**Background**

Chip factories move 300 mm wafers between tools in sealed, reusable pods. Particles, moisture, static and blue light spoil the wafers. We need such a front-opening pod for 26 wafers, handled by overhead hoists, conveyors, load ports and people. We plan 50,000 a year.

**Goals**

- Touch wafers only at the edge, hold them still in transit, and earth them through the port's pins.
- Let operators see the wafers, but keep blue light out.
- Accept a nitrogen purge through the floor: 10 l/min at no more than 10 mbar.
- Carry 200 N at the hoist and 100 N at either handle, with room for gloved fingers.
- Weigh at most 5 kg empty; stay within 460 mm wide and 380 mm deep.
- Carry a job card 100 mm wide, a glass radio tag, and info pads that can be changed.

**Constraints**

Heights are from the docking plane, other positions from the wafer axis; y points to the door.

- Wafers (SEMI E47.1): first at 44 mm, pitch 10 mm.
- Docking pins (SEMI E57): 12 mm across, at x ±115, y 80 and x 0, y −120. A clamp holds the pod down.
- Conveyor rails: edges at x ±194.75, underside at 2 mm.
- Hoist: 142 mm square flange, at most 8 mm thick, underside at 330 mm, 15 mm free below it beyond 53 mm from the axis.
- Door (SEMI E62): 365 x 307 mm, centre at height 166.5, face at y 165.5; the port's 9 mm pins at x 70, height 271.5 and x −70, height 61.5. Two keys at x ±129 turn 90° with at most 1.7 N m; the port then carries the door away.
- Pod and door are washed apart in deionised water and dried at 70 °C.
- Metal, glue, grease and mould release are barred, since they contaminate wafers.
- The maker is a clean-room plastics moulder. Its large moulds take at most four side slides, and assembly is by hand.
- This is a premium product: cleanliness comes before cost.

The designer's answer:

## What the pod has to survive

Twenty-six wafers of 128 g weigh 3.3 kg, or 33 N. With a pod near 4.5 kg, the hoist lifts about 77 N, so the brief's 200 N covers jerks. I size the flange for 220 N and each handle for 110 N.

The door has its own load. A purge pressure of 10 mbar over about 0.11 m² pushes it out with 110 N, and the wafer springs and seal add to that.

The ban on metal reaches every screw, spring and latch. At 50,000 a year, all our own pieces can be moulded.

## A clear box with black shelves

The box must be transparent, yet the wafers need a conductive, hard-wearing support. One plastic won't do both. The shell is amber polycarbonate (PC), 3.5 mm thick, which shows the wafers and filters blue light. The shelves are conductive PEEK.

Separate shelf combs, screwed through the walls at ten places a side, would mean 20 sealed screws a pod and a million a year to fit by hand. Instead each support is moulded onto the finished shell. Its melt runs through ten 4.5 mm holes a side and joins ties inside to strips outside. These rivets carry 16 N a side on about 145 mm², or 0.1 MPa, so they bear the wafers even if the PEEK bonds poorly to the PC; its shrinkage load must be worked out.

Each wafer rests on four beads. The shelves are 1.6 mm thick, which leaves about 7 mm above a wafer for the robot's lift. A sloping curb and a rear column guide a badly placed wafer to its seat.

The shell's core leaves through the door opening, and four slides form roof, floor and sides. That uses up the slides, so the hoist flange and grips, which would be undercuts, become separate pieces.

## Lifting from above and by hand

The flange is conductive PC, 7 mm thick, cored and ribbed. Four M6 screws tie it to bosses on the ribbed roof. At 220 N each takes 55 N on about 14 mm² of cored shank, or 4 MPa before preload, which is low for PEI. The screws are therefore plastic too, with 12 mm of thread in blind bosses, so none opens a leak. A ridge under each head locks it without glue.

Each handle leaves 24 to 25 mm between grip and wall. Its load acts 18 mm outside the lug faces, and the two lugs are 171 mm apart in height, so the couple pulls a screw with only 110 × 18 / 171 = 12 N. If one screw takes the whole 110 N across its shank, the mean shear is 110 / 14 = 8 MPa. A strap runs from the handle over the roof and is held down by the flange.

## Landing on three pins

The base plate is conductive PC. Three radial 90° grooves touch each pin at two points, which fixes the pod with no spare contact. A round hole and a slot would also locate it, but they need clearance round the pins, and the wafers' position would shift by that much.

Ribs connect the clamp's ledge to the grooves. Two sprung tongues press on the feet of the wafer supports, so charge runs from wafer to shelf, base and pin. Two info plugs snap into any of four places from below, and the bought glass tag lies in a cradle at the rear.

## Turning a key into four latches

Each key turns a cam, and each cam moves two arms by 9 mm, one up and one down. A plain crank turning 90° from dead centre would need a radius of 9 mm for that stroke. The key socket's walls already reach 9.5 mm from the axis, so the crank pin would land in them. Curved slots work further out, from 27 mm to 18 mm radius. At the latched end they lie square to the arm's travel, so a push on a latched arm can't turn the cam.

With 30 N allowed per arm, the mean torque is 2 × 30 × 0.009 / 1.57 = 0.34 N m before friction and spring. A bowed PEEK spring shortens from 45 mm to 38 mm between its pivots at mid travel, so it drives the cam to the nearer end. Two detent fingers on the cam hold it there.

The arms are PEEK, because they slide without grease. Their tips stand 8 mm past the door's edge, through windows in the frame, and withdraw to 1 mm inside it. A ramp on each tip draws the door home.

## Closing softly on seal and wafers

A solid cord of even 0.5 N/mm round a 1.3 m seal would load the latches with 650 N. I use a thin TPE lip instead, bent back 1.5 mm on a flat shoulder. It needs less force and forgives some door movement.

Inside the door, two PEEK fingers per wafer bend about 3 mm and push the wafer 1 mm back against the rear stops. At a modulus of 4 GPa each gives about 1.7 N. With the purge pressure that makes 200 N on the door, or 50 N per latch, before the seal. Two beams between the latches keep the door's long edges on the seal.

Eight wedges in the frame centre the door, and an index pin lets it in only one way up.

## Breathing through the floor

Four ports each hold a bought PTFE membrane, pressed against the shell by an FKM grommet. The rear two have umbrella valves and admit nitrogen; the front two are open breathers. Valves on all four would keep a few millibar in the pod when its temperature changes. The port positions are my own choice, so the nozzles on the load port must be set to them, which the buyer has yet to confirm.

## Moulding and assembly

Thermoplastic pieces are injection moulded with draft and walls mostly of 2 to 3.5 mm. Grommets and valves are pressed from FKM. Membranes and tag are bought.

1. Mould and tap the shell and the door housing, mould the supports onto the shell, and wash.
2. Fit membranes, valve seats, valves and grommets in the floor.
3. Put plugs and tag in the base and screw it on; its cups hold the grommets up.
4. Fit handles, then the flange over their straps, then the card holder.
5. Fit gasket, cushion, cams, springs and arms to the door housing on the bench, unlatched. Snap on the cover, add its four screws, then set the door in the frame and turn both keys to latch it.

## Check against the brief

- **Wafers:** met for 26 slots, first at 44 mm, pitch 10 mm, with edge contact only. Stillness in transit is to be tested.
- **View and blue light:** the amber wall gives the view; its filtering is to be tested.
- **Earthing:** the path is complete; its resistance is to be tested.
- **Purge:** a miss is likely. I estimate that the valves open at about 8 mbar, which leaves 2 mbar for two membranes in turn. The flow crosses them at 0.29 m/s, and filters are usually rated at 0.05 m/s. Softer valves and larger membranes must come before the test.
- **Hoist and handles:** mean screw stress is low, but preload must be added; flange, roof and grips are to be tested at full load. Finger room is 24 to 25 mm, to be tried with gloves; each grip could move out 22 mm.
- **Mass:** about 4.55 kg by the walls; I aimed at 4.2 kg. With under a tenth left to 5 kg, a first pod must be weighed.
- **Size:** met, at 416 of 460 mm wide over the grips and 344.5 of 380 mm deep.
- **Card, tag, pads:** met; the card pocket is about 111 mm wide inside.
- **Pins, rails, flange and door:** met as dimensioned, but with almost no tolerance below the flange. The flange's underside is at 330 mm, and the handle straps stay 15 mm below it. Two roof ribs rise beside the neck, and their slopes end 53 mm from the axis along y, which leaves 15 mm from there outward. Slopes that ended at 55 mm would leave only 14.3 mm. That leaves ribs and straps almost no tolerance, so they must be lowered. Across its corners the neck reaches 60 mm, so the buyer must say whether 53 mm is a radius.
- **Key torque:** to be tested.
- **Washing and 70 °C:** slots and drains let water out; seal set and warping are to be tested.
- **Banned substances:** met at every exposed surface; the only metal is inside the tag's sealed glass, and no piece needs glue or grease. Moulding without release agent is to be tested.
- **Slides:** met, with four on the shell and four on the door housing; the supports' mould is still to be counted.
- **Cost:** not costed.

Some weak spots stay open. Under purge and cushion the door may lift about 0.85 mm, an estimate, which leaves 0.65 mm of the lip's bend; seal set may call for a longer lip. The base may give about 1 mm under a 100 N clamp pull, so its ribs must grow unless the buyer allows it. The supports can't be replaced, a point to put to the buyer, and their 20 rivets must prove gas-tight.

design.py (build123d, millimetres) builds the pieces and their assembly, and ends with product, the parts list, where each made piece names the folder of its shop programs. Its other words: bodies: what moves as one, the first standing still; joins: how the copies of a body hold; joints: a tree, each at 0 in the pose drawn; after: joints that move first; holds_by: the pair that keeps a setting, or hand, or load; flexible: thin and springy; stops: copies that meet at the end of a range; followers: pushed along until they touch; springs: their two ends; order: each copy with the way it comes from, and how far; show: about six seconds of the product at work; comes_out: pulls right out; pushed: stays until it is moved on; limbs: a latch, tab or flap that bends as part of its piece; carries: the load of its use; yearly: how many are made in a year; spec: the ratings, loads, sizes and flows of such a product; turn: leaves its place by turning. Part 1 of 2:

FILE: design.py
"""Front opening pod (FOUP) for 26 wafers of 300 mm. The wafers' axis is z, the door faces +y."""
from functools import cache
from math import acos, atan2, cos, degrees, dist, pi, radians, sin, sqrt, tan

from build123d import *

DRAFT, PIN_DRAFT = 0.7, 0.55
SLOPE = tan(radians(DRAFT))
PLATE = 3  # wall of base, flange, handles and door
RIB = 2.4
PLAY = 0.2
DATUM = -2  # plane of the load port pins' feet, below the rails

# Wafer slots, SEMI E47.1
WAFER_D, WAFER_T, SLOTS, PITCH = 300, 0.775, 26, 10
SLOT_Z = [DATUM + 44 + PITCH * k for k in range(SLOTS)]
SHELF_R, SHELF_TIP, SHELF_FRONT, SLOT_BOTTOM = 145, 125.5, 56, 151.7
SHELF_T = 1.6
BEAD_Y, BEAD_D, BEAD_H, CURB_L, CURB_H = 55, 1.6, 0.4, 20, 2
STOP_ANGLE, STOP_T, STOP_BACK, STOP_FLARE = 32, 3.5, 1, 1.5  # a wafer has 1 to go to the rear stop, and 2.5 when lifted
STOP_Y = -STOP_BACK - STOP_FLARE / 2 - WAFER_D / 2 * sin(radians(STOP_ANGLE))
STOP_VEE = [(0, 1), (1, 3.5), (1, 6.5), (0, 8.5)]  # share of the flare, height over the wafer's seat
STRIP_T, TIE_T, RIVET_D, RIVET_PITCH, LOOP_R = 3, 1.5, 4.5, 50, 9
UPRIGHTS = [(158, 78, 6), (140, -74, 10)]  # x, y, width

# Shell
WALL, EDGE_R = 3.5, 5
REAR, WINDOW_Y, WINDOW_X, FLOOR, ROOF = -167, -157.5, 76, 24, 303.5
PLAN = [(WINDOW_X, WINDOW_Y, 3), (86, REAR, 6), (123, -156, 6), (137, -84, 20), (158.5, -38, 110), (161, 160, 0)]  # x, y, radius
FIN = [(120, -154), (128, -154), (141, -82), (134, -82)]
PAD_D, PAD_X, PAD_Z = 12, 104, (54, 262)
SIDE_RIB = [(92, 0), (92, 7), (130, 15), (137, 30), (163, 32), (163, 0)]  # y, height
SIDE_X, SIDE_RIB_PITCH = 158.5, 58
RIB_TOP, RAIL_X, SPINE_X, RAIL_END, CROSS_Y = 313, 41, 18, 101, 110
FAN_ANGLE, FAN_Y, FAN_PITCH = 29, -54, 17
FAN = [(41, 146), (41, 148), (41, 144), (44, 139), (57, 134), (66, 129), (73, 124)]  # from x, to x
WING = [(RAIL_X, -96), (52, -101), (73, -137)]
FRONT_FANS = (-6, -7)  # the same ribs ahead of the straps
GUSSET_X = (SPINE_X, 63, 105, 150)
STRAP_POST, CORNER_RIB_Z = (62, -27), (260, 298)

# Door and frame, SEMI E62; sizes inside the door run from its back face
DOOR_W, DOOR_H, DOOR_R, DOOR_Z = 365, 307, 20, DATUM + 166.5
FACE_Y, BACK_Y, SHOULDER_Y, DOOR_GAP = 165.5, 142, 140.5, 1
DOOR_T = FACE_Y - BACK_Y
FRAME = [(-19, 136.5), (7, 137.5), (7, 140.3), (4.3, 140.5), (4.7, 161.8), (10, 162), (10, FACE_Y)]  # beyond the door's edge, y
GUIDES, GUIDE_W, GUIDE_Z = [(0, DOOR_W, (-120, 120)), (90, DOOR_H, (-152, 152))], 12, (6, 13)  # wedges that centre the door
INDEX, INDEX_D, INDEX_L = (165, -110), 5, 8  # a pin of the frame lets the door in one way up only
KEY_X, KEY_SLOT, KEY_TURN, LEAD_IN = 129, (5.3, 14), 90, 0.8
PIN_AT, PIN_HOLE, PIN_SLOT, PIN_DEPTH = (70, 105), 9.3, 13, 12
COVER_T, RIM = 2.2, 1.9
COVER_Z = DOOR_T - COVER_T
GROOVE_IN, GROOVE_W, GROOVE_D, SQUEEZE, FOOT_GRIP = 4.5, 4, 4, 1.5, 0.2
LEDGE = GROOVE_D + 2.5
WASH_U, COVER_SCREW, BEAM_U, BEAM_V = 28, (38, 22), 112, 146
BAY_W, BAY_H, BAY_V = 120, 272, 2.5  # recess for the cushion
HOOK_W, HOOK_T, HOOK_Z, BARB = 12, 1.5, 10.5, 0.7
HOOKS = [(0, DOOR_W, (-100, 0, 100)), (90, DOOR_H, (-85, 0, 85))]  # side, size across, places
CAM_D, CAM_Z, PIVOT_D, CAM_OUT, CAM_IN = 72, 7, 10, 27, 18
DETENT_X, DETENT_T, DETENT_Y, DETENT_LIFT = 28, 3, (-2.5, 20.5), 1  # spring fingers of the cam, from nib to root
STROKE = CAM_OUT - CAM_IN
ARM_Z, TIP_V, TIP_W, RAMP = CAM_Z + PLATE + PLAY, 161.5, 28, (4.5, 1.7)
ARM_TOP = ARM_Z + PLATE
ARM_EDGE = [(4.5, CAM_OUT), (17, 62), (17, 130), (TIP_W / 2, 140), (TIP_W / 2, TIP_V)]
ARM_WINDOWS = [[(0, 37), (7, 53), (-7, 53)], [(-12, 80), (9, 80), (-12, 110)], [(12, 85), (12, 116), (-9, 116)]]
POST_D, POST_V, OVERRUN = 4, (66, 128), 0.8
CRANK, SPRING_POST, SPRING_T, SPRING_H, PRELOAD = 18, 56, 1.6, 9, 1
CRANK_AT = (-CRANK * cos(radians(KEY_TURN / 2)), CRANK * sin(radians(KEY_TURN / 2)))
SPRING_SPAN = dist(CRANK_AT, (-SPRING_POST, 0))
FINGER_Z, FINGER_T, FINGER_W, FINGER_X, VEE_DEPTH = 6.5, 2.1, 4, (5, 46), 2.5
VEE_W, CUSHION_RAIL, PEG_D, PEG_L, PEG_PITCH, PEG_BITE = 3, 10, 4, 8, 40, 0.2

# Hoist flange, SEMI E47.1
FLANGE, FLANGE_T, FLANGE_Z, FLANGE_CORNER = 142, 7, DATUM + 330, 12
CONE_D, CONE_FOOT, NOTCH = 54, 35, 5
NOTCHES = [(0, (0, 30)), (90, (-30, 0, 30)), (180, (-30, 0)), (270, (0, 50))]  # side, places along it
FLANGE_RIBS = (-58, -18, 18, 58)
WELL_X, WELL_W, WELL_L, NECK_L, SEAT_Z, SEAT_Y = 37, 18, 84, 68, 320, 22

# Handles
HANDLE_X, GRIP_X, GRIP_W, GRIP_T, GRIP_SWELL, GRIP_FINS, CHANNEL = 164, 194, 42, 20, 4, 18, 15
GRIP_TOP, GRIP_FOOT = (43, 258), (-3, 131)  # y, z
SHOULDER_RISE, FOOT_RISE, ELBOW_W, ELBOW_R, LUG_RISE, LUG_X = 53, 46, 54, 68, 22, 176
ELBOWS = [(SHOULDER_RISE, Pos(0, *GRIP_TOP)), (FOOT_RISE, Pos(0, *GRIP_FOOT) * Rot(X=180))]
LUG_W = 26  # gussets widen each lug's seat, so that a sideways pull doesn't bend its screw
CRESCENT = (40, 22)  # half axes of the curved foot
STRAP_X, STRAP_Y, STRAP_Z, STRAP_T = 46.5, (-29, 33), FLANGE_Z - 15, 4  # the hoist's jaws need 15 under the flange
LUGS = [(GRIP_TOP[0], GRIP_TOP[1] + LUG_RISE), (GRIP_FOOT[0], GRIP_FOOT[1] - LUG_RISE)]

# Base plate: rails to SEMI E47.1, grooves for the pins of SEMI E57
RAIL, RAIL_FRONT, DECK_Z, DECK_X, DECK_FRONT, SKIRT = 194.75, 158, 20, 172, 132, 6
DECK_CORNER, DECK_BEND, BASE_REAR = (163, -114), -70, -179
RAIL_BEND, RAIL_RIBS, RAIL_RIB_PITCH = -62, 8, 26
DECK_RIB_Y, CLEAR = (44.5, 38.5, -65), 0.5  # ribs and grooves end clear of the floor
DECK_RIBS = [((13.5, 44), (13.5, -97)), ((44, 45), (44, 128)), ((99, 45), (99, 49))]
DOWEL_X, DOWEL_Y, DOWEL_D, DRAIN_D = 150, 25, 4, 3
PINS, VEE_APEX, VEE_L, VEE_INWARD = [(115, 80), (-115, 80), (0, -120)], DATUM + 14.5, 46, 8
GROOVES = [Pos(x, y) * Rot(Z=degrees(atan2(y, x))) * Pos(-VEE_INWARD, 0) for x, y in PINS]
BASE_SCREWS, BASE_SEAT = [(s * x, y) for x, y in ((62, 112), (138, 10), (52, -92)) for s in (1, -1)], 7
OPENINGS = [(0, 84, 84, 76), (72, -13, 100, 100), (-72, -13, 100, 100)]  # x, y, width, length
INFO_PADS, PLUG_D, PLUG_L = [(-55, -138), (-32, -140), (32, -140), (55, -138)], 10, 11
LEG_W, LEG_GAP = 4.4, 5.6
TAG_D, TAG_L, TAG_Y, TAG_Z = 3.85, 23, -147, 15
CLAMP_Y, CLAMP_W, CLAMP_L, CLAMP_Z = 46, 24, 14, 4  # ledge for the load port's hold-down clamp
EARTH_X, EARTH_Y, EARTH_W, EARTH_PIP = (112, 148), UPRIGHTS[1][1], 10, 0.5  # sprung tongues under the wafer supports

# Purge ports: the inlets have check valves, the outlets are open breathers
INLETS, OUTLETS = [(98, -126), (-98, -126)], [(142, 107), (-142, 107)]
SOCKET_D, SOCKET_Z, PORT_D, FILTER_T = 24, (4, 20), 12, 0.5
GROMMET_Z, GROMMET_FLOOR, CAGE_D, CAGE_WALL, STEM_D = 2, 3, 18, 1.5, 3
CUP_D, NOZZLE_D, FILTER_SQUEEZE, FILTER_SEAT = 31, 20, 0.3, 19  # cups in the base press the grommets up against the filters
GROMMET_D, GROMMET_RIB, GROMMET_RIB_Z = 22.6, 1.1, (6, 12)  # only the ribs touch the socket
CAGE_H = SOCKET_Z[1] - FILTER_T - GROMMET_Z - GROMMET_FLOOR

# Card holder
CARD_W, CARD_T, CARD_BACK, CARD_FRONT, CARD_BOW = 116, 2.5, WINDOW_Y - 1, -173.5, -177.5
CARD_Z, CARD_STEP, CARD_LIP, CARD_EAR, CARD_TOP = 5, 40, 129, 140, 157
LABEL_W, LABEL_H, LABEL_Z = 72, 44, 64  # shallow field for a label
STUD_X, STUD_Z, STUD_Y = 15, 143, -166
TONGUE_W, TONGUE_Y = 10, -173.5  # the holder's foot stands in a slot of the base

# Plastic screws, two diameters deep in blind bosses
SCREW, STUD = (6, 1, 15), (4.17, 0.794, 9.85)  # diameter, pitch, length: M6 and No. 8-32 UNC
HEAD_D, HEAD_H, BOSS_D, LOCK_H = 14, 3.5, 12, 0.2
STUD_H, STUD_SEAT = 2.5, 1.5  # a stud's low head is sunk, and leaves this wall under it
RUN_OUT = 1.5  # pitches of thread past the screw, and of hole past the thread

HALVES = [Rot(Z=0), Rot(Z=180)]
DOOR = Plane((0, BACK_Y, DOOR_Z), x_dir=(-1, 0, 0), z_dir=(0, 1, 0))
UP = (Align.CENTER, Align.CENTER, Align.MIN)
CUT, KEEP = Mode.SUBTRACT, Mode.INTERSECT


def both(points):
    """A half outline and its mirror image, as one loop."""
    return [*points, *[(-x, y) for x, y in reversed(points)]]


def rib(plane, outline, t=RIB):
    """A rib with that outline in the plane; it thins by the draft towards the plane's y."""
    low, high = min(y for _, y in outline), max(y for _, y in outline)
    with BuildPart() as part:
        with BuildSketch():
            Polygon(*outline, align=None)
        extrude(amount=t, both=True)
        with BuildSketch(Plane.ZY):
            Polygon(*both([(t / 2, low), (t / 2 - SLOPE * (high - low), high)]), align=None)
        extrude(amount=400, both=True, mode=KEEP)
    return part.part.moved(plane.location)


def upright(a, b, z, way=1):
    """The upright plane from a towards b, with its origin at height z and its y up (or down)."""
    return Plane((*a, z), x_dir=(b[0] - a[0], b[1] - a[1], 0), z_dir=(way * (b[1] - a[1]), way * (a[0] - b[0]), 0))


def peg(plane, d, length, draft=DRAFT):
    """A round boss or core, d across at the plane, thinning along its normal."""
    return Solid.make_cone(d / 2, d / 2 - length * tan(radians(draft)), length, plane) if draft else Solid.make_cylinder(d / 2, length, plane)


def pad(plane, w, h, r, length, draft=DRAFT):
    """The same, as a rectangle with round corners."""
    with BuildPart() as part:
        with BuildSketch(plane):
            RectangleRounded(w, h, r)
        extrude(amount=length, taper=draft)
    return part.part


def level(x, y, z, way=1):
    return Plane((x, y, z), x_dir=(1, 0, 0), z_dir=(0, 0, way))


def ridge(length):
    """The ridge under a screw's head that locks it."""
    with BuildPart() as part:
        with BuildSketch(Plane.YZ):
            Polygon((-0.6, 0), (0.6, 0), (0, -LOCK_H), align=None)
        extrude(amount=length / 2, both=True)
    return part.part


def screw_hole(face, screw=SCREW):
    """A clearance hole, with a star of notches that the head's ridge clicks into."""
    notches = [ridge(HEAD_D - 1).rotate(Axis.Z, angle) for angle in range(0, 180, 45)]
    return (peg(level(0, 0, 0, -1), screw[0] + 0.6, PLATE + 1, 0) + notches).moved(face.location)


def stud_hole(face):
    return screw_hole(face, STUD) + peg(face, HEAD_D + 0.6, STUD_H + 1, -DRAFT)


def edge_places(sides):
    """Places on the door's edge, x pointing outward."""
    return [half * Rot(Z=side) * Pos(size / 2, along) for half in HALVES for side, size, places in sides for along in places]


def door_shape(rows):
    """A solid through the door's outline, grown by each row's first size at the height of its second."""
    with BuildPart() as part:
        for grow, z in rows:
            with BuildSketch(Plane.XY.offset(z)):
                RectangleRounded(DOOR_W + 2 * grow, DOOR_H + 2 * grow, DOOR_R + grow)
        loft(ruled=True)
    return part.part


# ---- Shell and wafer supports
def roof_plane(drop=0):
    return Plane((0, REAR, ROOF - drop), x_dir=(1, 0, 0), z_dir=(0, -SLOPE, 1))


def floor_plane(rise=0):
    return Plane((0, REAR, FLOOR + rise), x_dir=(1, 0, 0), z_dir=(0, SLOPE, 1))


@cache
def plan(inset):
    """The shell's outline from above, inset from its outer face."""
    with BuildSketch() as sketch:
        Polygon(*both([p[:2] for p in PLAN]), align=None)
        for x, y, r in PLAN[:-1]:
            fillet([v for v in sketch.vertices() if dist((abs(v.X), v.Y), (x, y)) < 0.01], r)
        if inset:
            offset(amount=-inset, kind=Kind.INTERSECTION)
    return sketch.sketch


@cache
def pod(inset, front):
    """The shell's body up to y = front; it widens towards the door."""
    with BuildPart() as part:
        extrude(plan(inset), FLANGE_Z, dir=(0, 0, 1))
        split(bisect_by=roof_plane(inset), keep=Keep.BOTTOM)
        split(bisect_by=floor_plane(inset), keep=Keep.TOP)
        split(bisect_by=Plane.XZ.offset(-front), keep=Keep.TOP)
        fillet([e for e in part.edges() - part.edges().filter_by(Axis.Z) if e.center().Y < front - 1], EDGE_R - inset)
    return part.part


@cache
def room(more=0):
    """The wafers' room and the recess for the door."""
    recess = door_shape([(DOOR_GAP - 0.4 + more, SHOULDER_Y - BACK_Y - more), (DOOR_GAP + more, DOOR_T)])
    return pod(WALL - more, BACK_Y) + recess.moved(DOOR.location)


def rivets():
    """Holes in the right wall, through which a support's melt joins its strips outside to its ties inside."""
    return [peg(Plane((x + 5, y, DOOR_Z + RIVET_PITCH * k), z_dir=(-1, 0, 0)), RIVET_D, 10) for x, y, _ in UPRIGHTS for k in range(-2, 3)]


def shelf():
    """Two beads carry the wafer by its edge, and a sloping curb guides it."""
    far, top = SIDE_X + 2, -BEAD_H
    with BuildPart() as part:
        with BuildSketch(Plane.XZ):
            tip, root = SLOPE * (SHELF_TIP - WAFER_D / 2), SLOPE * (far - WAFER_D / 2)
            Polygon((SHELF_TIP, top - SHELF_T - tip), (far, top - SHELF_T - root), (far, top + root), (SHELF_TIP, top + tip), align=None)
        extrude(amount=SHELF_R, both=True)
        edge = sqrt((WAFER_D / 2) ** 2 - BEAD_Y ** 2)
        add([peg(Plane((far, y, -BEAD_D / 2), z_dir=(-1, 0, 0)), BEAD_D + 2 * SLOPE * (far - edge), far - SHELF_TIP) for y in (BEAD_Y, -BEAD_Y)])
        reach = far - SLOT_BOTTOM
        add(rib(Plane((far, 0, 0), x_dir=(0, 0, 1), z_dir=(0, -1, 0)), [(-1, 0), (CURB_H + 0.2, 0), (CURB_H, reach - 1.2), (0.4, reach), (-1, reach)], CURB_L))
        with BuildSketch(Plane.XY.offset(-PITCH / 2)):
            Polygon((SHELF_TIP, STOP_Y), (far, STOP_Y), (far, UPRIGHTS[0][1] + 3), (SHELF_TIP, SHELF_FRONT), align=None)
            Circle(SHELF_R, mode=CUT)
        extrude(amount=PITCH, mode=KEEP)
    return part.part


def rear_stop():
    """A column from floor to roof with a V for each wafer, whose lower flank leads it down to its seat."""
    out, flare = Vector(1, 0).rotate(Axis.Z, -STOP_ANGLE), STOP_FLARE * sin(radians(STOP_ANGLE))
    with BuildPart() as part:
        with BuildSketch(Plane(Vector(0, -STOP_BACK) + out * WAFER_D / 2, x_dir=out, z_dir=out.cross(Vector(0, 0, 1)))):
            Polygon((0, FLOOR), *[(flare * share, z + up) for z in SLOT_Z for share, up in STOP_VEE], (0, ROOF), (15, ROOF), (15, FLOOR), align=None)
        extrude(amount=15, both=True)
        add(rib(Plane((SHELF_R, STOP_Y, 0), x_dir=(0, 0, 1), z_dir=(0, -1, 0)), [(0, 0), (FLANGE_Z, 0), (FLANGE_Z, 25), (0, 25)], STOP_T + 0.4), mode=KEEP)
    return part.part


@cache
def make_support_right():
    """Moulded onto the finished shell: the hot PEEK fuses to the wall, and grips it between ties and strips."""
    with BuildPart() as inside:
        for _, y, width in UPRIGHTS:
            with BuildSketch(Plane.XY.offset(SLOT_Z[0] - PITCH / 2)):
                with Locations((SIDE_X, y - 2)):
                    Rectangle(80, width + 4)
                add(plan(WALL + TIE_T), mode=CUT)
            extrude(amount=SLOTS * PITCH)
        with Locations([(0, 0, z) for z in SLOT_Z]):
            add(shelf())
        add(rear_stop())
        add(pod(WALL, BACK_Y), mode=KEEP)
    with BuildPart() as outside:
        for (_, y, width), foot in zip(UPRIGHTS, (SLOT_Z[0], DECK_Z)):  # the rear strip reaches the base plate and earths the shelves
            with BuildSketch(Plane.YZ.offset(SHELF_TIP)), Locations((y, 0)):
                with Locations([(width / 2, DOOR_Z + RIVET_PITCH * k) for k in range(-2, 3)]):  # flow loops
                    Circle(LOOP_R)
                    Circle(LOOP_R - 2, mode=CUT)
                    Rectangle(2 * LOOP_R, 2 * LOOP_R, align=(Align.MAX, Align.CENTER), mode=CUT)
                with Locations((0, foot)):
                    Rectangle(width, SLOT_Z[-1] + PITCH / 2 - foot, align=(Align.CENTER, Align.MIN))
            extrude(amount=40)
        with BuildSketch():
            add(plan(-STRIP_T))
            add(plan(EDGE_R - 1), mode=CUT)
        extrude(amount=ROOF, dir=(0, 0, 1), mode=KEEP)
        add(pod(0, SHOULDER_Y), mode=CUT)
    return inside.part + outside.part + [rivet & pod(0, SHOULDER_Y) for rivet in rivets()]


@cache
def make_support_left():
    return make_support_right().mirror(Plane.YZ)


def roof_ribs():
    """The right half of the ribs that spread the hoist's load."""
    foot = ROOF - 2
    h, seat = RIB_TOP - foot, SEAT_Z - foot

    def run(a, b, start=0, end=0, high=h):
        length = dist(a, b)
        return rib(upright(a, b, foot), [(0, 0), (length, 0), (length - end, high), (start, high)])

    def fan(x, k):
        return x, FAN_Y - FAN_PITCH * k + (x - RAIL_X) * tan(radians(FAN_ANGLE))

    front = SHOULDER_Y - 2
    rail = [(-RAIL_END, 0), (front, 0), (front, h), (53, h), (NECK_L / 2, seat), (-NECK_L / 2, seat), (-53, h), (6 - RAIL_END, h)]  # from 53 out, the hoist needs 15 under the flange
    return [
        rib(upright((RAIL_X, 0), (RAIL_X, 1), foot), rail, PLATE),
        *[run(fan(a, k), fan(b + 4, k), end=22) for k, (a, b) in enumerate(FAN)],
        *[run(fan(RAIL_X, k), fan(GUSSET_X[-1], k), end=22) for k in FRONT_FANS],
        run(WING[0], WING[1], high=h + 0.5), run(WING[1], WING[2], start=-1, end=4, high=h + 0.5),
        run((SPINE_X, -RAIL_END - 2), (SPINE_X, front), 8),
        *[rib(upright((x, 0), (x, 1), foot), [(CROSS_Y, 0), (163, 0), (163, 25), (138, 23), (130, h - 0.5), (115, h - 3)], 2) for x in GUSSET_X],
        peg(level(*STRAP_POST, foot), 5, h - 0.5),
    ], run((0, -RAIL_END - 2), (0, front), 8)


def screw_seats():
    """The mouth of each blind boss, its normal pointing into the shell; the boss's height; its screw."""
    return [
        *[(level(x, y, SEAT_Z, -1), SEAT_Z - ROOF - SLOPE * (y - REAR), SCREW) for x in (WELL_X, -WELL_X) for y in (SEAT_Y, -SEAT_Y)],
        *[(level(x, y, BASE_SEAT), FLOOR - SLOPE * (y - REAR) - BASE_SEAT, SCREW) for x, y in BASE_SCREWS],
        *[(Plane((s * LUG_X, y, z), z_dir=(-s, 0, 0)), LUG_X - SIDE_X, SCREW) for s in (1, -1) for y, z in LUGS],
        *[(Plane((x, STUD_Y, STUD_Z), z_dir=(0, 1, 0)), WINDOW_Y - STUD_Y, STUD) for x in (STUD_X, -STUD_X)],
    ]


def door_guide():
    """A wedge in the frame: it lifts the door to the middle in the last of its way, and carries it there."""
    flat, ramp = GUIDE_Z
    back, face = SHOULDER_Y - BACK_Y - 1, PLAY - 0.4
    return rib(Plane.XZ, [(face - 0.05, back), (2, back), (2, ramp), (DOOR_GAP, ramp), (face + 0.1, flat)], GUIDE_W)


@cache
def make_shell():
    ribs, spine = roof_ribs()
    ribs += [rib(Plane((0, 0, z - 1), x_dir=(0, -1, 0), z_dir=(0, 0, 1)), [(-y, x) for x, y in FIN], PLATE) for z in SLOT_Z[:-1]]
    ribs += [rib(Plane((SIDE_X, 0, DOOR_Z + SIDE_RIB_PITCH * k), x_dir=(0, 1, 0), z_dir=(0, 0, -1)), SIDE_RIB) for k in range(-2, 3)]
    ribs.append(rib(Plane((SIDE_X, SIDE_RIB[0][0], DOOR_Z), x_dir=(0, 0, 1), z_dir=(0, 1, 0)), both([(134, 0), (130, 5)])))
    ribs.append(rib(Plane((WINDOW_X - 4, WINDOW_Y + 1, DOOR_Z), x_dir=(0, 0, 1), z_dir=(1, 0, 0)), both([(131, 0), (130, 3.5)])))
    ribs += [rib(Plane((SIDE_X - 1, *at), x_dir=(0, 1, 0), z_dir=(0, 0, -1)), both([(LUG_W / 2 + 3, 0), (LUG_W / 2, LUG_X - SIDE_X + 1)]), PLATE) for at in LUGS]
    low, high = CORNER_RIB_Z
    ribs.append(rib(Plane((WINDOW_X - 1, WINDOW_Y + 1, low), x_dir=(0, 0, 1), z_dir=(1, 0, 0)), [(0, 0), (high - low, 0), (high - low - 2, 4), (1, 4)], 4))
    ribs.append(peg(level(DOWEL_X, DOWEL_Y, DECK_Z - PLATE - 1), DOWEL_D, FLOOR + PLATE + 1 - DECK_Z, -PIN_DRAFT))
    (x0, y0, _), (x1, y1, _) = PLAN[1:3]
    ribs += [peg(Plane((PAD_X, y0 + (PAD_X - x0) * (y1 - y0) / (x1 - x0), z), z_dir=(y1 - y0, x0 - x1, 0)).offset(-1), PAD_D + 1, 1.5, 20) for z in PAD_Z]
    with BuildPart() as part:
        add(pod(0, SHOULDER_Y))
        add(door_shape([(grow, y - BACK_Y) for grow, y in FRAME]).moved(DOOR.location))
        add([spine, *ribs, *[r.mirror(Plane.YZ) for r in ribs]])
        add([peg(seat, BOSS_D - SCREW[0] + d, height + 1.5, -DRAFT) for seat, height, (d, _, _) in screw_seats()])
        add([peg(level(x, y, SOCKET_Z[0]), SOCKET_D + 5, FLOOR + 1 - SOCKET_Z[0], -DRAFT) for x, y in INLETS + OUTLETS])
        add(pad(level(0, TAG_Y, FLOOR + 1, -1), TAG_L - 6, RIB, 1, FLOOR + 0.6 - TAG_Z - TAG_D))  # keeps the tag in its cradle
        add(room(), mode=CUT)
        add([door_guide().moved(DOOR.location * place) for place in edge_places(GUIDES)])
        add(peg(level(*INDEX, SHOULDER_Y - BACK_Y), INDEX_D, INDEX_L).moved(DOOR.location))
        for seat, _, (d, pitch, _) in screw_seats():
            add([peg(seat, d, 2 * d + RUN_OUT * pitch, 0), peg(seat, d - pitch, 2 * d + 2 * RUN_OUT * pitch, 0)], mode=CUT)
        for x, y in INLETS + OUTLETS:
            under = FLOOR - SLOPE * (y - REAR)
            add(peg(level(x, y, SOCKET_Z[0]), SOCKET_D + 0.2, SOCKET_Z[1] - SOCKET_Z[0]), mode=CUT)
            add(peg(level(x, y, SOCKET_Z[0]), SOCKET_D + 2, 2, 30), mode=CUT)  # lead-in
            add([peg(level(x, y, SOCKET_Z[0]), d, z - SOCKET_Z[0]) for d, z in ((FILTER_SEAT, under), (PORT_D, under + 2 * WALL))], mode=CUT)
        for x in (KEY_X, -KEY_X):  # latch pockets
            for way in (1, -1):
                add(pad(level(x, BACK_Y + ARM_TOP - 2.5, DOOR_Z + way * DOOR_H / 2, way), TIP_W + 4, 5, 1, 8, -DRAFT), mode=CUT)
        add([*rivets(), *[rivet.mirror(Plane.YZ) for rivet in rivets()]], mode=CUT)
    return part.part


# ---- Outside the shell
def flange_outline(inset):
    half, points = FLANGE / 2 - inset, []
    for angle, places in NOTCHES:
        end = half - FLANGE_CORNER + inset / 2
        side = [(half, -end), *[p for c in places for p in ((half, c - NOTCH), (half - NOTCH, c), (half, c + NOTCH))], (half, end)]
        points += [Vector(p).rotate(Axis.Z, angle) for p in side]
    return points


def flange_windows():
    return [pad(level(x, 0, SEAT_Z + PLATE), WELL_W, WELL_L, 2, FLANGE_T + 8, -DRAFT) for x in (WELL_X, -WELL_X)]


def make_flange():
    top, cone = FLANGE_Z + FLANGE_T, (CONE_D - CONE_FOOT) / 2
    with BuildPart() as part:
        with BuildSketch(Plane.XY.offset(FLANGE_Z)):
            Polygon(*flange_outline(0), align=None)
        extrude(amount=FLANGE_T, taper=DRAFT)
        with BuildSketch(Plane.XY.offset(FLANGE_Z)):  # cored out from below
            Polygon(*flange_outline(PLATE), align=None)
        extrude(amount=FLANGE_T - PLATE, taper=DRAFT, mode=CUT)
        for c in FLANGE_RIBS:
            span = FLANGE / 2 - 2
            add([rib(Plane(at, x_dir=along, z_dir=normal), both([(span, 0), (span, FLANGE_T - 1)])) for at, along, normal in (((0, c, top - 1), (1, 0, 0), (0, 1, 0)), ((c, 0, top - 1), (0, 1, 0), (-1, 0, 0)))])
        add(peg(level(0, 0, top - 1, -1), CONE_D + 6, cone + PLATE - 1, 45))
        for way in (1, -1):
            add(pad(level(way * WELL_X, 0, top - 1, -1), WELL_W + 2 * PLATE, WELL_L + 2 * PLATE, 4, FLANGE_T - 1))
            add(pad(level(way * WELL_X, 0, top - 1, -1), WELL_W + 2 * PLATE + 1, NECK_L, 1, top - 1 - SEAT_Z))
            add(pad(level(way * (STRAP_X + 1.5), 0, SEAT_Z + 1, -1), 2.5, NECK_L - 3, 0.5, SEAT_Z + 1 - STRAP_Z))  # holds the strap down
        add([peg(level(0, 0, top, -1), CONE_D, cone, 45), *flange_windows()], mode=CUT)
        with Locations((0, 0, SEAT_Z + PLATE)), GridLocations(2 * WELL_X, 2 * SEAT_Y, 2, 2):
            add(screw_hole(Plane.XY), mode=CUT)
    return part.part


def quarter(rise, inset, floor):
    """A quarter round from the grip's end in to the shell."""
    out, half = GRIP_X + GRIP_T / 2 - 2 - inset, ELBOW_W / 2 - inset
    with BuildPart() as part:
        with BuildSketch(Plane.XZ):
            with BuildLine():
                Polyline((HANDLE_X, rise - inset), (HANDLE_X, floor), (out, floor + 0.6))
                RadiusArc((out, floor + 0.6), (HANDLE_X, rise - inset), inset - ELBOW_R)
            make_face()
        extrude(amount=half, both=True)
        with BuildSketch(Plane.XY.offset(-5)):
            Polygon((HANDLE_X, -half), (out, inset - GRIP_W / 2), (out, GRIP_W / 2 - inset), (HANDLE_X, half), align=None)
        extrude(amount=rise + 10, mode=KEEP)
    return part.part


def elbow_well(rise, wall):
    """The window in an elbow, at whose bottom the screw sits."""
    seat = Plane((LUG_X + PLATE * (not wall), 0, rise / 2), x_dir=(0, 1, 0), z_dir=(1, 0, 0))
    return pad(seat, 23 + 2 * wall, rise - 20 + 2 * wall, 2 + wall, 40, -DRAFT)


def elbow_hollow(rise):
    return quarter(rise, STRAP_T - 0.5, 1.5) - elbow_well(rise, 2.8)


def elbow(rise):
    out, half = GRIP_X + GRIP_T / 2 + 2, ELBOW_W / 2 + 1
    with BuildPart() as part:
        with BuildSketch(Plane.XZ):  # collar
            Polygon((HANDLE_X, -1), (GRIP_X, -1.5), (out, -1.2), (out, 1.2), (HANDLE_X, 1.8), align=None)
        extrude(amount=half, both=True)
        with BuildSketch(Plane.XY.offset(-5)) as outline:
            Polygon((HANDLE_X, -half), (out, -GRIP_W / 2 - 3), (out, GRIP_W / 2 + 3), (HANDLE_X, half), align=None)
            fillet(outline.vertices().group_by(Axis.X)[-1], 5)
        extrude(amount=10, mode=KEEP)
        add(quarter(rise, 0, 0))
        add([elbow_hollow(rise), elbow_well(rise, 0)], mode=CUT)
        add(screw_hole(Plane((LUG_X + PLATE, 0, LUG_RISE), z_dir=(1, 0, 0))), mode=CUT)
    return part.part


def grip_y(z):
    """The middle of the grip, which swings back in an S."""
    (y0, z0), (y1, z1) = GRIP_FOOT, GRIP_TOP
    t = (z - z0) / (z1 - z0)
    return y0 + (y1 - y0) * (t + (1 - cos(pi * t))) / 3


def grip_band(rows, short=0):
    """A band along the grip through rows of x and width."""
    low, high = GRIP_FOOT[1] + short, GRIP_TOP[1] - short
    heights = [low + (high - low) * k / 6 for k in range(7)]
    with BuildPart() as part:
        for x, width in rows:
            with BuildSketch(Plane.YZ.offset(x)):
                with BuildLine():
                    a, b = [Spline([(grip_y(z) + side * width / 2, z) for z in heights]) for side in (1, -1)]
                    Line(a @ 0, b @ 0)
                    Line(a @ 1, b @ 1)
                make_face()
        loft(ruled=True)
    return part.part


def grip_fin(k):
    """One of the fins that fill out the grip, which swells outward in the middle and leaves the fingers 25 behind it."""
    t = k / (GRIP_FINS + 1)
    z, swell = GRIP_FOOT[1] + t * (GRIP_TOP[1] - GRIP_FOOT[1]), GRIP_SWELL * sin(pi * t)
    half = GRIP_T / 2 + swell
    with BuildPart() as part:
        with BuildSketch(Plane.XZ):
            Polygon((0, -1.2), (half + 1, -1), (half + 1, 1), (0, 1.2), (-half - 1, 1), (-half - 1, -1), align=None)
        extrude(amount=GRIP_W, both=True)
        with BuildSketch(), Locations((swell / 2 + 0.1, 0)):
            RectangleRounded(GRIP_T + swell, GRIP_W, 8)
        extrude(amount=2, both=True, mode=KEEP)
    return part.part.moved(Pos(GRIP_X, grip_y(z), z))


@cache
def make_handle_right():
    inner, outer, top = GRIP_X - GRIP_T / 2, GRIP_X + GRIP_T / 2, GRIP_TOP[1] + SHOULDER_RISE
    with BuildPart() as strap:
        with BuildSketch(Plane.XZ):
            Polygon((STRAP_X, STRAP_Z), (STRAP_X, STRAP_Z - STRAP_T), (HANDLE_X, top - STRAP_T + 0.5), (HANDLE_X, top), align=None)
        extrude(amount=100, both=True)
        with BuildSketch():
            Polygon((STRAP_X, STRAP_Y[0]), (HANDLE_X, GRIP_TOP[0] - ELBOW_W / 2), (HANDLE_X, GRIP_TOP[0] + ELBOW_W / 2), (STRAP_X, STRAP_Y[1]), align=None)
        extrude(amount=FLANGE_Z, mode=KEEP)
    with BuildPart() as part:
        add(grip_band([(inner, CHANNEL + 5), (GRIP_X, CHANNEL + 5.8), (outer - 0.1, CHANNEL + 5)]))
        add(grip_band([(GRIP_X - RIB / 2, GRIP_W + 0.4), (GRIP_X, GRIP_W + 0.6), (GRIP_X + RIB / 2, GRIP_W + 0.4)]))
        add([grip_fin(k + 1) for k in range(GRIP_FINS)])
        add(grip_band([(inner + PLATE, CHANNEL - 0.4), (outer + GRIP_SWELL + 1, CHANNEL + 0.6)]), mode=CUT)
        add([strap.part, *[elbow(rise).moved(place) for rise, place in ELBOWS]])
        with BuildSketch(Plane.YZ.offset(HANDLE_X)), Locations((GRIP_FOOT[0], GRIP_FOOT[1] - FOOT_RISE)):  # curved foot
            Ellipse(*CRESCENT)
            with Locations((0, 2)):
                Rectangle(2 * CRESCENT[0], CRESCENT[1], align=(Align.CENTER, Align.MIN), mode=CUT)
        extrude(amount=PLATE)
    return part.part


def make_handle_left():
    return make_handle_right().mirror(Plane.YZ)


def deck(inset):
    """The raised middle of the base, with a bay at the rear for the card holder."""
    x, y = DECK_CORNER
    with BuildPart() as part:
        for z in (0, DECK_Z - inset):
            lean = inset + z * tan(radians(SKIRT))
            with BuildSketch(Plane.XY.offset(z)):
                with BuildLine():
                    Polyline(both([(x - lean, y + lean / 2), (DECK_X - lean, DECK_BEND), (DECK_X - lean, DECK_FRONT - lean)]))
                    ThreePointArc((x - lean, y + lean / 2), (0, BASE_REAR + 2 + lean), (lean - x, y + lean / 2))
                make_face()
        loft(ruled=True)
        add(pad(level(0, CARD_BACK - 18, -1), CARD_W + 3 + 2 * inset, 38 + 2 * inset, 1 + inset, DECK_Z + 2, -DRAFT), mode=CUT)
    return part.part


def make_base():
    (x, y), under, flank = DECK_CORNER, DECK_Z - 1, VEE_APEX - CLEAR
    with BuildPart() as vee:
        add(pad(level(0, 0, under, -1), VEE_L + 2 * PLATE, 2 * flank + 2 * PLATE + 8, 4, under - CLEAR))
    with BuildPart() as hollow:  # above the groove's flanks
        add(pad(level(0, 0, DECK_Z, -1), VEE_L, 2 * flank + 8, 1.5, DECK_Z - CLEAR - PLATE))
        with BuildSketch(Plane.YZ):
            Polygon((-flank - 4, CLEAR), (flank + 4, CLEAR), (0, VEE_APEX + 4), align=None)
        extrude(amount=VEE_L, both=True, mode=CUT)
        add([pad(level(0, s * (flank + 2.6), CLEAR + PLATE + 1, -1), VEE_L / 2, 2, 0.9, PLATE + 1) for s in (1, -1)])  # drains
    with BuildPart() as groove:
        with BuildSketch(Plane.YZ):
            Polygon((-VEE_APEX, 0), (VEE_APEX, 0), (0, VEE_APEX), align=None)
        extrude(amount=VEE_L / 2 + PLATE + 0.5, both=True)
    with BuildPart() as part:
        with BuildSketch():
            with BuildLine():
                Polyline(both([(RAIL, RAIL_BEND), (RAIL, RAIL_FRONT), (RAIL - 16, RAIL_FRONT), (DECK_X, DECK_FRONT)]))
                for s in (1, -1):
                    TangentArc((s * RAIL, RAIL_BEND), (s * (x + 2), y + 8), tangent=(0, -1))
                    Line((s * (x + 2), y + 8), (s * (x + 0.5), y - 0.5))
                ThreePointArc((x + 0.5, y - 0.5), (0, BASE_REAR), (-x - 0.5, y - 0.5))
            make_face()
        extrude(amount=PLATE, dir=(0, 0, 1))
        add(deck(0))
        for s in (1, -1):  # ribs on the rails
            add([rib(upright((s * (DECK_X - 5), ry), (s * RAIL, ry), 1), [(0, 0), (reach, 0), (reach, 3.5), (0, 10)]) for ry, reach in ((RAIL_BEND + RAIL_RIB_PITCH * k, 19 if k < 0 else 27) for k in range(-1, RAIL_RIBS))])
            add(rib(upright((s * (RAIL - 1.5), 0), (s * (RAIL - 1.5), 1), 1), [(RAIL_BEND - 2, 0), (RAIL_FRONT - 1, 0), (RAIL_FRONT - 2, 4), (RAIL_BEND, 4)]))
        add(deck(PLATE), mode=CUT)
        across = [((PLATE - DECK_X, ry), (DECK_X - PLATE, ry)) for ry in DECK_RIB_Y]
        along = [((s * ax, ay), (s * bx, by)) for s in (1, -1) for (ax, ay), (bx, by) in DECK_RIBS]
        for a, b in across + along:  # they carry the clamp's pull to the three grooves
            add(rib(upright(a, b, under, -1), [(0, 0), (dist(a, b), 0), (dist(a, b), under - CLEAR - 0.5), (0, under - CLEAR - 0.5)], PLATE))
        add([vee.part.moved(place) for place in GROOVES])
        add([peg(level(*at, under, -1), BOSS_D + 7, under - BASE_SEAT + PLATE) for at in BASE_SCREWS])
        add([peg(level(*at, under, -1), PLUG_D + 5, under - 2) for at in INFO_PADS])
        add([peg(level(*at, under, -1), CUP_D + 4, under) for at in INLETS + OUTLETS])
        add(pad(level(0, TAG_Y, under, -1), TAG_L + 5, TAG_D + 5, 2, under - TAG_Z + 2))
        add([tool.part.moved(place) for place in GROOVES for tool in (hollow, groove)], mode=CUT)
        add([tool for at in BASE_SCREWS for tool in (peg(level(*at, DECK_Z, -1), BOSS_D + 1.5, DECK_Z - BASE_SEAT), screw_hole(level(*at, BASE_SEAT - PLATE, -1)))], mode=CUT)
        add([tool for at in INFO_PADS for tool in (peg(level(*at, 2), PLUG_D, PLUG_L), peg(level(*at, 2 + PLUG_L), PLUG_D + 1.4, DECK_Z, -DRAFT))], mode=CUT)
        add([pad(level(*at, 2), PLUG_D + 6, 4, 0.5, 1.5) for at in INFO_PADS], mode=CUT)  # a blade gets under the plug's head
        add([peg(level(*at, DECK_Z, -1), d, depth) for at in INLETS + OUTLETS for d, depth in ((CUP_D, DECK_Z - GROMMET_Z), (NOZZLE_D, DECK_Z))], mode=CUT)
        add(pad(level(0, TAG_Y, DECK_Z, -1), TAG_L + 0.6, TAG_D + 0.5, 0.5, DECK_Z - TAG_Z), mode=CUT)
        add(peg(level(0, TAG_Y, TAG_Z + 1, -1), DRAIN_D, 5), mode=CUT)
        add(pad(level(0, TONGUE_Y - CARD_T / 2, PLATE, -1), TONGUE_W + 1, CARD_T + 2 * PLAY, 0.5, PLATE), mode=CUT)
        with BuildSketch(Plane.XY.offset(DECK_Z)):
            for ox, oy, w, length in OPENINGS:
                with Locations((ox, oy)):
                    RectangleRounded(w, length, 18)
            with Locations((-DOWEL_X, DOWEL_Y)):  # a hole and a slot locate the shell
                Circle(DOWEL_D / 2 + 0.1)
            with Locations((DOWEL_X, DOWEL_Y)):
                SlotCenterToCenter(2, DOWEL_D + 0.2)
            root, end = EARTH_X
            for s in (1, -1):
                with Locations((s * (root + end + 2) / 2, EARTH_Y)):
                    Rectangle(end + 2 - root, EARTH_W + 4)
                with Locations((s * (root + end) / 2, EARTH_Y)):
                    Rectangle(end - root, EARTH_W, mode=CUT)
        extrude(amount=-PLATE, mode=CUT)
        add([peg(level(s * (end - 6), EARTH_Y, DECK_Z), 8, EARTH_PIP, 45) for s in (1, -1)])  # drawn free: the support's foot presses each tongue down
        add(peg(level(0, 0, DECK_Z), 8, EARTH_PIP, 45))  # land for the sprue
        add(pad(level(0, CLAMP_Y + (CLAMP_L - PLATE) / 2, DECK_Z, -1), CLAMP_W + 2 * PLATE, CLAMP_L + PLATE, 1, DECK_Z - CLAMP_Z))
        add(pad(level(0, CLAMP_Y + CLAMP_L, CLAMP_Z + PLATE), CLAMP_W, 2 * CLAMP_L, 2, DECK_Z, -DRAFT), mode=CUT)
    return part.part


def card_tray(inset):
    """The pocket of the card holder, and below it a band that bows out with the base."""
    def box(top, depth):
        back = Plane((0, CARD_BACK, (CARD_Z + top) / 2), x_dir=(1, 0, 0), z_dir=(0, -1, 0))
        return pad(back, CARD_W - 2 * inset, top - CARD_Z - 2 * inset, 6 - inset, depth)

    with BuildPart() as band:
        for z, middle, sag in ((CARD_Z, CARD_BOW, 5), (CARD_STEP, CARD_FRONT - 2, 1.5)):
            with BuildSketch(Plane.XY.offset(z)):
                with BuildLine():
                    bow = ThreePointArc((-CARD_W * 0.6, middle + sag + inset), (0, middle + inset), (CARD_W * 0.6, middle + sag + inset))
                    Polyline(bow @ 1, (CARD_W * 0.6, 0), (-CARD_W * 0.6, 0), bow @ 0)
                make_face()
        loft(ruled=True)
        add(box(CARD_STEP, 25), mode=KEEP)
    with BuildPart() as part:
        add(box(CARD_TOP, CARD_BACK - CARD_FRONT - inset))
        fillet(part.edges().group_by(Axis.Y)[0], 3 - inset)
        add(band.part)
    return part.part


def make_card_holder():
    half, tab = CARD_W / 2, STUD_Y - CARD_T
    with BuildPart() as part:
        add(card_tray(0))
        add([card_tray(CARD_T), pad(Plane((0, CARD_FRONT, LABEL_Z), x_dir=(1, 0, 0), z_dir=(0, 1, 0)), LABEL_W, LABEL_H, 5, 0.3)], mode=CUT)
        with BuildSketch(Plane.YZ):  # the side walls end in ears
            Polygon((CARD_BACK + 1, CARD_EAR + 0.2), (tab, CARD_EAR), (CARD_FRONT + CARD_T + 1, CARD_LIP), (CARD_FRONT - 1, CARD_LIP - 2), (CARD_FRONT - 1, CARD_TOP + 1), (CARD_BACK + 1, CARD_TOP + 1), align=None)
        extrude(amount=CARD_W, both=True, mode=CUT)
        with BuildSketch(Plane.XZ.offset(-STUD_Y)) as outline:
            Polygon(*both([(half - 1, CARD_LIP), (half - 1, CARD_EAR - 0.5), (half - 3, CARD_EAR - 0.5), (45, CARD_LIP + 2), (32, CARD_TOP)]), align=None)
            fillet([v for v in outline.vertices() if abs(v.X) < 46], 4)
        extrude(amount=CARD_T, dir=(0, -1, 0))
        add([stud_hole(Plane((x, STUD_Y - STUD_SEAT, STUD_Z), z_dir=(0, -1, 0))) for x in (STUD_X, -STUD_X)], mode=CUT)
        add(pad(Plane((0, TONGUE_Y, (CLEAR + CARD_Z + 1) / 2), x_dir=(1, 0, 0), z_dir=(0, -1, 0)), TONGUE_W, CARD_Z + 1 - CLEAR, 0.5, CARD_T))
    return part.part


def boss_threads(seats):
    return [{"male": False, "d": d, "pitch": pitch, "from": list(seat.origin), "to": list(seat.offset(2 * d + RUN_OUT * pitch).origin)} for seat, _, (d, pitch, _) in seats]


def screw_thread(screw):
    d, pitch, length = screw
    return [{"male": True, "d": d, "pitch": pitch, "from": [0, 0, -pitch], "to": [0, 0, -length]}]


def head_and_shank(screw, high, key):
    with BuildPart() as part:
        add(peg(Plane.XY, HEAD_D, high))
        fillet(part.edges().sort_by(Axis.Z)[-1], 1)
        add([peg(level(0, 0, 0, -1), screw[0], screw[2], 0), ridge(HEAD_D - 2)])
        with BuildSketch(Plane.XY.offset(high)):
            RegularPolygon(key / 2 + 0.05, 6, major_radius=False)
        extrude(amount=1.2 - high, mode=CUT)
    return part.part


def make_screw():
    return head_and_shank(SCREW, HEAD_H, key=4) - peg(level(0, 0, HEAD_H, -1), 2.2, HEAD_H + SCREW[2] - 2)  # cored


def make_stud():
    return head_and_shank(STUD, STUD_H, key=3)


def make_plug():
    """Two legs, whose barbs catch on the step in the base's hole; their backs slope, so that it can be prised out."""
    r, step = (PLUG_D - 2 * PLAY) / 2, 2 + PLUG_L
    with BuildPart() as part:
        with BuildSketch(Plane.XZ):
            Polygon((0, 0), (r + 2, 0), (r + 2, 2), (r, 2), (r, step), (r + 0.55, step + 0.6), (r + 0.55, step + 1), (r - 0.2, step + 3), (0, step + 3), align=None)
        revolve()
        with Locations((0, 0, 2)):
            add(pad(Plane.XY, LEG_GAP, 2 * PLUG_D, 1, 2 * PLUG_L, -DRAFT), mode=CUT)
            with GridLocations(0, LEG_W + PLUG_D, 1, 2):
                Box(2 * PLUG_D, PLUG_D, 2 * PLUG_L, align=UP, mode=CUT)
    return part.part


def make_tag():
    with BuildPart() as part:
        Cylinder(TAG_D / 2, TAG_L, rotation=(0, 90, 0))
        fillet(part.edges().filter_by(GeomType.CIRCLE), 1.5)
    return part.part


# ---- Purge ports
def make_grommet():
    """A sleeve with room to bulge between two sealing ribs; its foot lies in the base's cup, and its lip presses the filter."""
    r, bore, top = GROMMET_D / 2, CAGE_D / 2 - PLAY, GROMMET_FLOOR + CAGE_H + FILTER_SQUEEZE
    ribs = [p for z in GROMMET_RIB_Z for p in ((r, z - 1.5), (r + GROMMET_RIB, z - 0.2), (r + GROMMET_RIB, z + 0.2), (r, z + 1.5))]
    with BuildPart() as part:
        with BuildSketch(Plane.XZ):
            Polygon((4, 0), (r + 1.5, 0), (r + 1.5, 1.5), (r, 1.5), *ribs, (r, top - 1), (r - 0.5, top), (r - 1.5, top), (bore, top - 1), (bore, GROMMET_FLOOR), (4, GROMMET_FLOOR), align=None)
        revolve()
    return part.part


def make_valve_seat():
    with BuildPart() as part:
        for way in (1, -1):
            add(peg(level(0, 0, 0, way), CAGE_D, CAGE_H / 2))
        for way in (1, -1):
            add(peg(level(0, 0, way * CAGE_H / 2, -way), CAGE_D - 2 * CAGE_WALL, (CAGE_H - CAGE_WALL) / 2), mode=CUT)
        Hole(STEM_D / 2)
        with PolarLocations(4.2, 6):
            Hole(1.3)
    return part.part


def make_valve():
    """An umbrella, drawn free: the seat lifts its rim, and it opens at about 8 mbar. A bead on the stem holds it."""
    seat, stem = CAGE_WALL / 2, STEM_D / 2
    with BuildPart() as part:
        with BuildSketch(Plane.XZ):
            Polygon((0, -seat - 3), (stem - 0.4, -seat - 3), (stem + 0.4, -seat - 0.5), (stem, -seat), (stem, seat + 0.9), (6, seat + 0.05), (6.3, seat - 0.4), (6.8, seat - 0.4), (6.8, seat + 0.55), (stem, seat + 1.6), (0, seat + 1.6), align=None)
        revolve()
    return part.part


def make_filter():
    with BuildPart() as part:
        Cylinder(SOCKET_D / 2 - 0.3, FILTER_T, align=UP)
    return part.part


# ---- Door: its right half is the left one turned half round
CAMS = [half * Pos(KEY_X, 0) for half in HALVES]
ARMS = [cam * half for cam in CAMS for half in HALVES]
PEGS = [(s * (FINGER_X[1] + CUSHION_RAIL / 2), BAY_V + PEG_PITCH * k) for s in (1, -1) for k in range(-3, 4)]


def cover_seats():
    """As screw_seats: two bosses beside each cam take the pull of its key from the cover."""
    top = DOOR_T - 0.3 - STUD_H - STUD_SEAT
    return [(Plane(arm * level(*COVER_SCREW, top, -1).location), top - PLATE, STUD) for arm in ARMS]


def detent_places():
    """A pin on the door's floor stands just inside each end of a nib's travel, and lifts it as it passes."""
    nib, touch = Vector(-DETENT_X, DETENT_Y[0]), DETENT_T
    r = nib.length - touch + DETENT_LIFT
    lead = degrees(acos((nib.length ** 2 + r ** 2 - touch ** 2) / (2 * nib.length * r)))
    return [arm * Rot(Z=angle) * Pos(nib.normalized() * r) for arm in ARMS for angle in (lead, KEY_TURN - lead)]


def hook_window():
    return pad(Plane((1, 0, HOOK_Z - 1.7), x_dir=(0, 1, 0), z_dir=(-1, 0, 0)), HOOK_W + 2, 3.6, 0.5, RIM + 1.6, 0)


def door_hollow():
    return door_shape([(-RIM - 0.3, LEDGE), (-RIM, DOOR_T)])


def make_door():
    lip = GROOVE_IN + GROOVE_W + 2.5
    with BuildPart() as part:
        add(door_shape([(-0.4, 0), (0, DOOR_T)]))
        add(door_hollow(), mode=CUT)
        add(door_shape([(-lip - 0.1, PLATE), (-lip, LEDGE)]), mode=CUT)
        add(pad(level(0, BAY_V, 1), BAY_W + 2 * PLATE, BAY_H + 2 * PLATE, 8, COVER_Z - 1))
        add(pad(level(0, BAY_V, 0), BAY_W, BAY_H, 5, COVER_Z - PLATE), mode=CUT)
        socket = FINGER_Z + RIB
        add([peg(level(*at, socket), PEG_D + 4, COVER_Z - 1 - socket, -DRAFT) for at in PEGS])
        add([peg(level(*at, socket), PEG_D, PEG_L + 0.5, 0) for at in PEGS], mode=CUT)
        floor = level(0, 0, PLATE)
        pivot = peg(floor, PIVOT_D, CAM_Z - PLATE) - peg(floor, PIVOT_D - 4.5, CAM_Z - PLATE, -DRAFT)
        post = peg(floor, POST_D + 0.15, COVER_Z - PLATE, PIN_DRAFT)
        seat = rib(upright((0, 0), (1, 0), PLATE), both([(9, 0), (8, ARM_Z - PLATE - 0.1)]))  # carries the arm and braces its post
        add([item.moved(cam * Pos(x, 0)) for cam in CAMS for item, x in ((pivot, 0), (post, -SPRING_POST))])
        add([item.moved(arm * Pos(0, v)) for arm in ARMS for v in POST_V for item in (post, seat)])
        add([peg(floor, DETENT_T + 0.05, CAM_Z - PLATE - PLAY).moved(place) for place in detent_places()])
        for mouth, height, (d, pitch, _) in cover_seats():
            add(peg(mouth, 2 * d, height, -DRAFT))
            add([peg(mouth, d, 2 * d + RUN_OUT * pitch, 0), peg(mouth, d - pitch, height, PIN_DRAFT)], mode=CUT)
        add(peg(level(*INDEX, 1), INDEX_D + 8, INDEX_L + 1))
        add(peg(level(*INDEX, 0), INDEX_D + 3, INDEX_L - 0.5), mode=CUT)
        beam = rib(upright((0, BEAM_V), (1, BEAM_V), LEDGE - 1), both([(BEAM_U, 0), (BEAM_U - 10, COVER_Z - LEDGE + 1 - PLAY)]), PLATE)
        add([beam.moved(half) for half in HALVES])  # from latch to latch: keeps the top and bottom edges on the seal
        add([pad(level(0, DOOR_H / 2, ARM_Z - 0.1), TIP_W + 2 * PLAY, 12, 1, DOOR_T, -DRAFT).moved(arm) for arm in ARMS], mode=CUT)
        add(door_shape([(-GROOVE_IN + 0.05, 0), (-GROOVE_IN, GROOVE_D)]) - door_shape([(-GROOVE_IN - GROOVE_W - 0.05, 0), (-GROOVE_IN - GROOVE_W, GROOVE_D)]), mode=CUT)
        add([hook_window().moved(place) for place in edge_places(HOOKS)], mode=CUT)
    return part.part

def make_cover():
    under, edge = level(0, 0, COVER_Z, -1), -RIM - 0.3
    with BuildPart() as hook:
        with BuildSketch(Plane.XZ):
            Polygon((edge, COVER_Z), (edge - HOOK_T - 0.3, COVER_Z), (edge - HOOK_T + 0.2, HOOK_Z - 3), (edge + 0.1, HOOK_Z - 3), (edge + 0.2 + BARB, HOOK_Z - 0.6), (edge + 0.2 + BARB, HOOK_Z), (edge + 0.1, HOOK_Z), align=None)
        extrude(amount=HOOK_W, both=True)
        add(pad(level(0, 0, COVER_Z, -1), 20, HOOK_W, 1, DOOR_T), mode=KEEP)
    with BuildPart() as part:
        with BuildSketch(Plane.XY.offset(COVER_Z)):
            RectangleRounded(DOOR_W + 2 * edge, DOOR_H + 2 * edge, DOOR_R + edge)
        extrude(amount=COVER_T)
        add([hook.part.moved(place) for place in edge_places(HOOKS)])
        reach = COVER_Z - ARM_TOP - PLAY
        add([pad(level(0, DOOR_H / 2 - 1.8, DOOR_T, -1), TIP_W, 2.8, 0.5, reach + COVER_T).moved(arm) for arm in ARMS])  # tongues over the tips
        collar = peg(under, POST_D + 5, reach) - peg(under, POST_D + 2 * PLAY, reach, -DRAFT)
        add([collar.moved(arm * Pos(0, v)) for arm in ARMS for v in POST_V])
        for mouth, _, _ in cover_seats():
            add(peg(mouth.reverse(), HEAD_D + 4.5, COVER_Z - mouth.origin.Z, -DRAFT))
            add(stud_hole(mouth.reverse().offset(STUD_SEAT)), mode=CUT)
        hole, slot = level(-PIN_AT[0], PIN_AT[1], DOOR_T, -1), level(PIN_AT[0], -PIN_AT[1], DOOR_T, -1)
        add([peg(hole, PIN_HOLE + 3.6, PIN_DEPTH + 1.8), pad(slot, PIN_HOLE + 3.6, PIN_SLOT + 3.6, 6.4, PIN_DEPTH + 1.8)])  # blind, for the port's suction cups
        add([peg(hole, PIN_HOLE + 0.2, PIN_DEPTH, PIN_DRAFT), pad(slot, PIN_HOLE + 0.2, PIN_SLOT + 0.2, 4.7, PIN_DEPTH, PIN_DRAFT)], mode=CUT)
        with BuildSketch(Plane.XY.offset(COVER_Z)):
            with Locations(CAMS):
                Rectangle(*KEY_SLOT)
            with Locations([arm * Pos(side * WASH_U, DOOR_H / 2 + edge) for arm in ARMS for side in (1, -1)]):  # wash slots
                SlotOverall(44, 4, rotation=90)
        extrude(amount=COVER_T, mode=CUT)
        mouths = [(hole, PIN_HOLE + 0.2, PIN_HOLE + 0.2, 4.7), (slot, PIN_HOLE + 0.2, PIN_SLOT + 0.2, 4.7), *[(level(u, 0, DOOR_T, -1), *KEY_SLOT, 0.3) for u in (KEY_X, -KEY_X)]]
        add([pad(at, w + 2 * LEAD_IN, h + 2 * LEAD_IN, r + LEAD_IN, 1.5 * LEAD_IN, 36) for at, w, h, r in mouths], mode=CUT)  # lead-ins for pins and keys
    return part.part
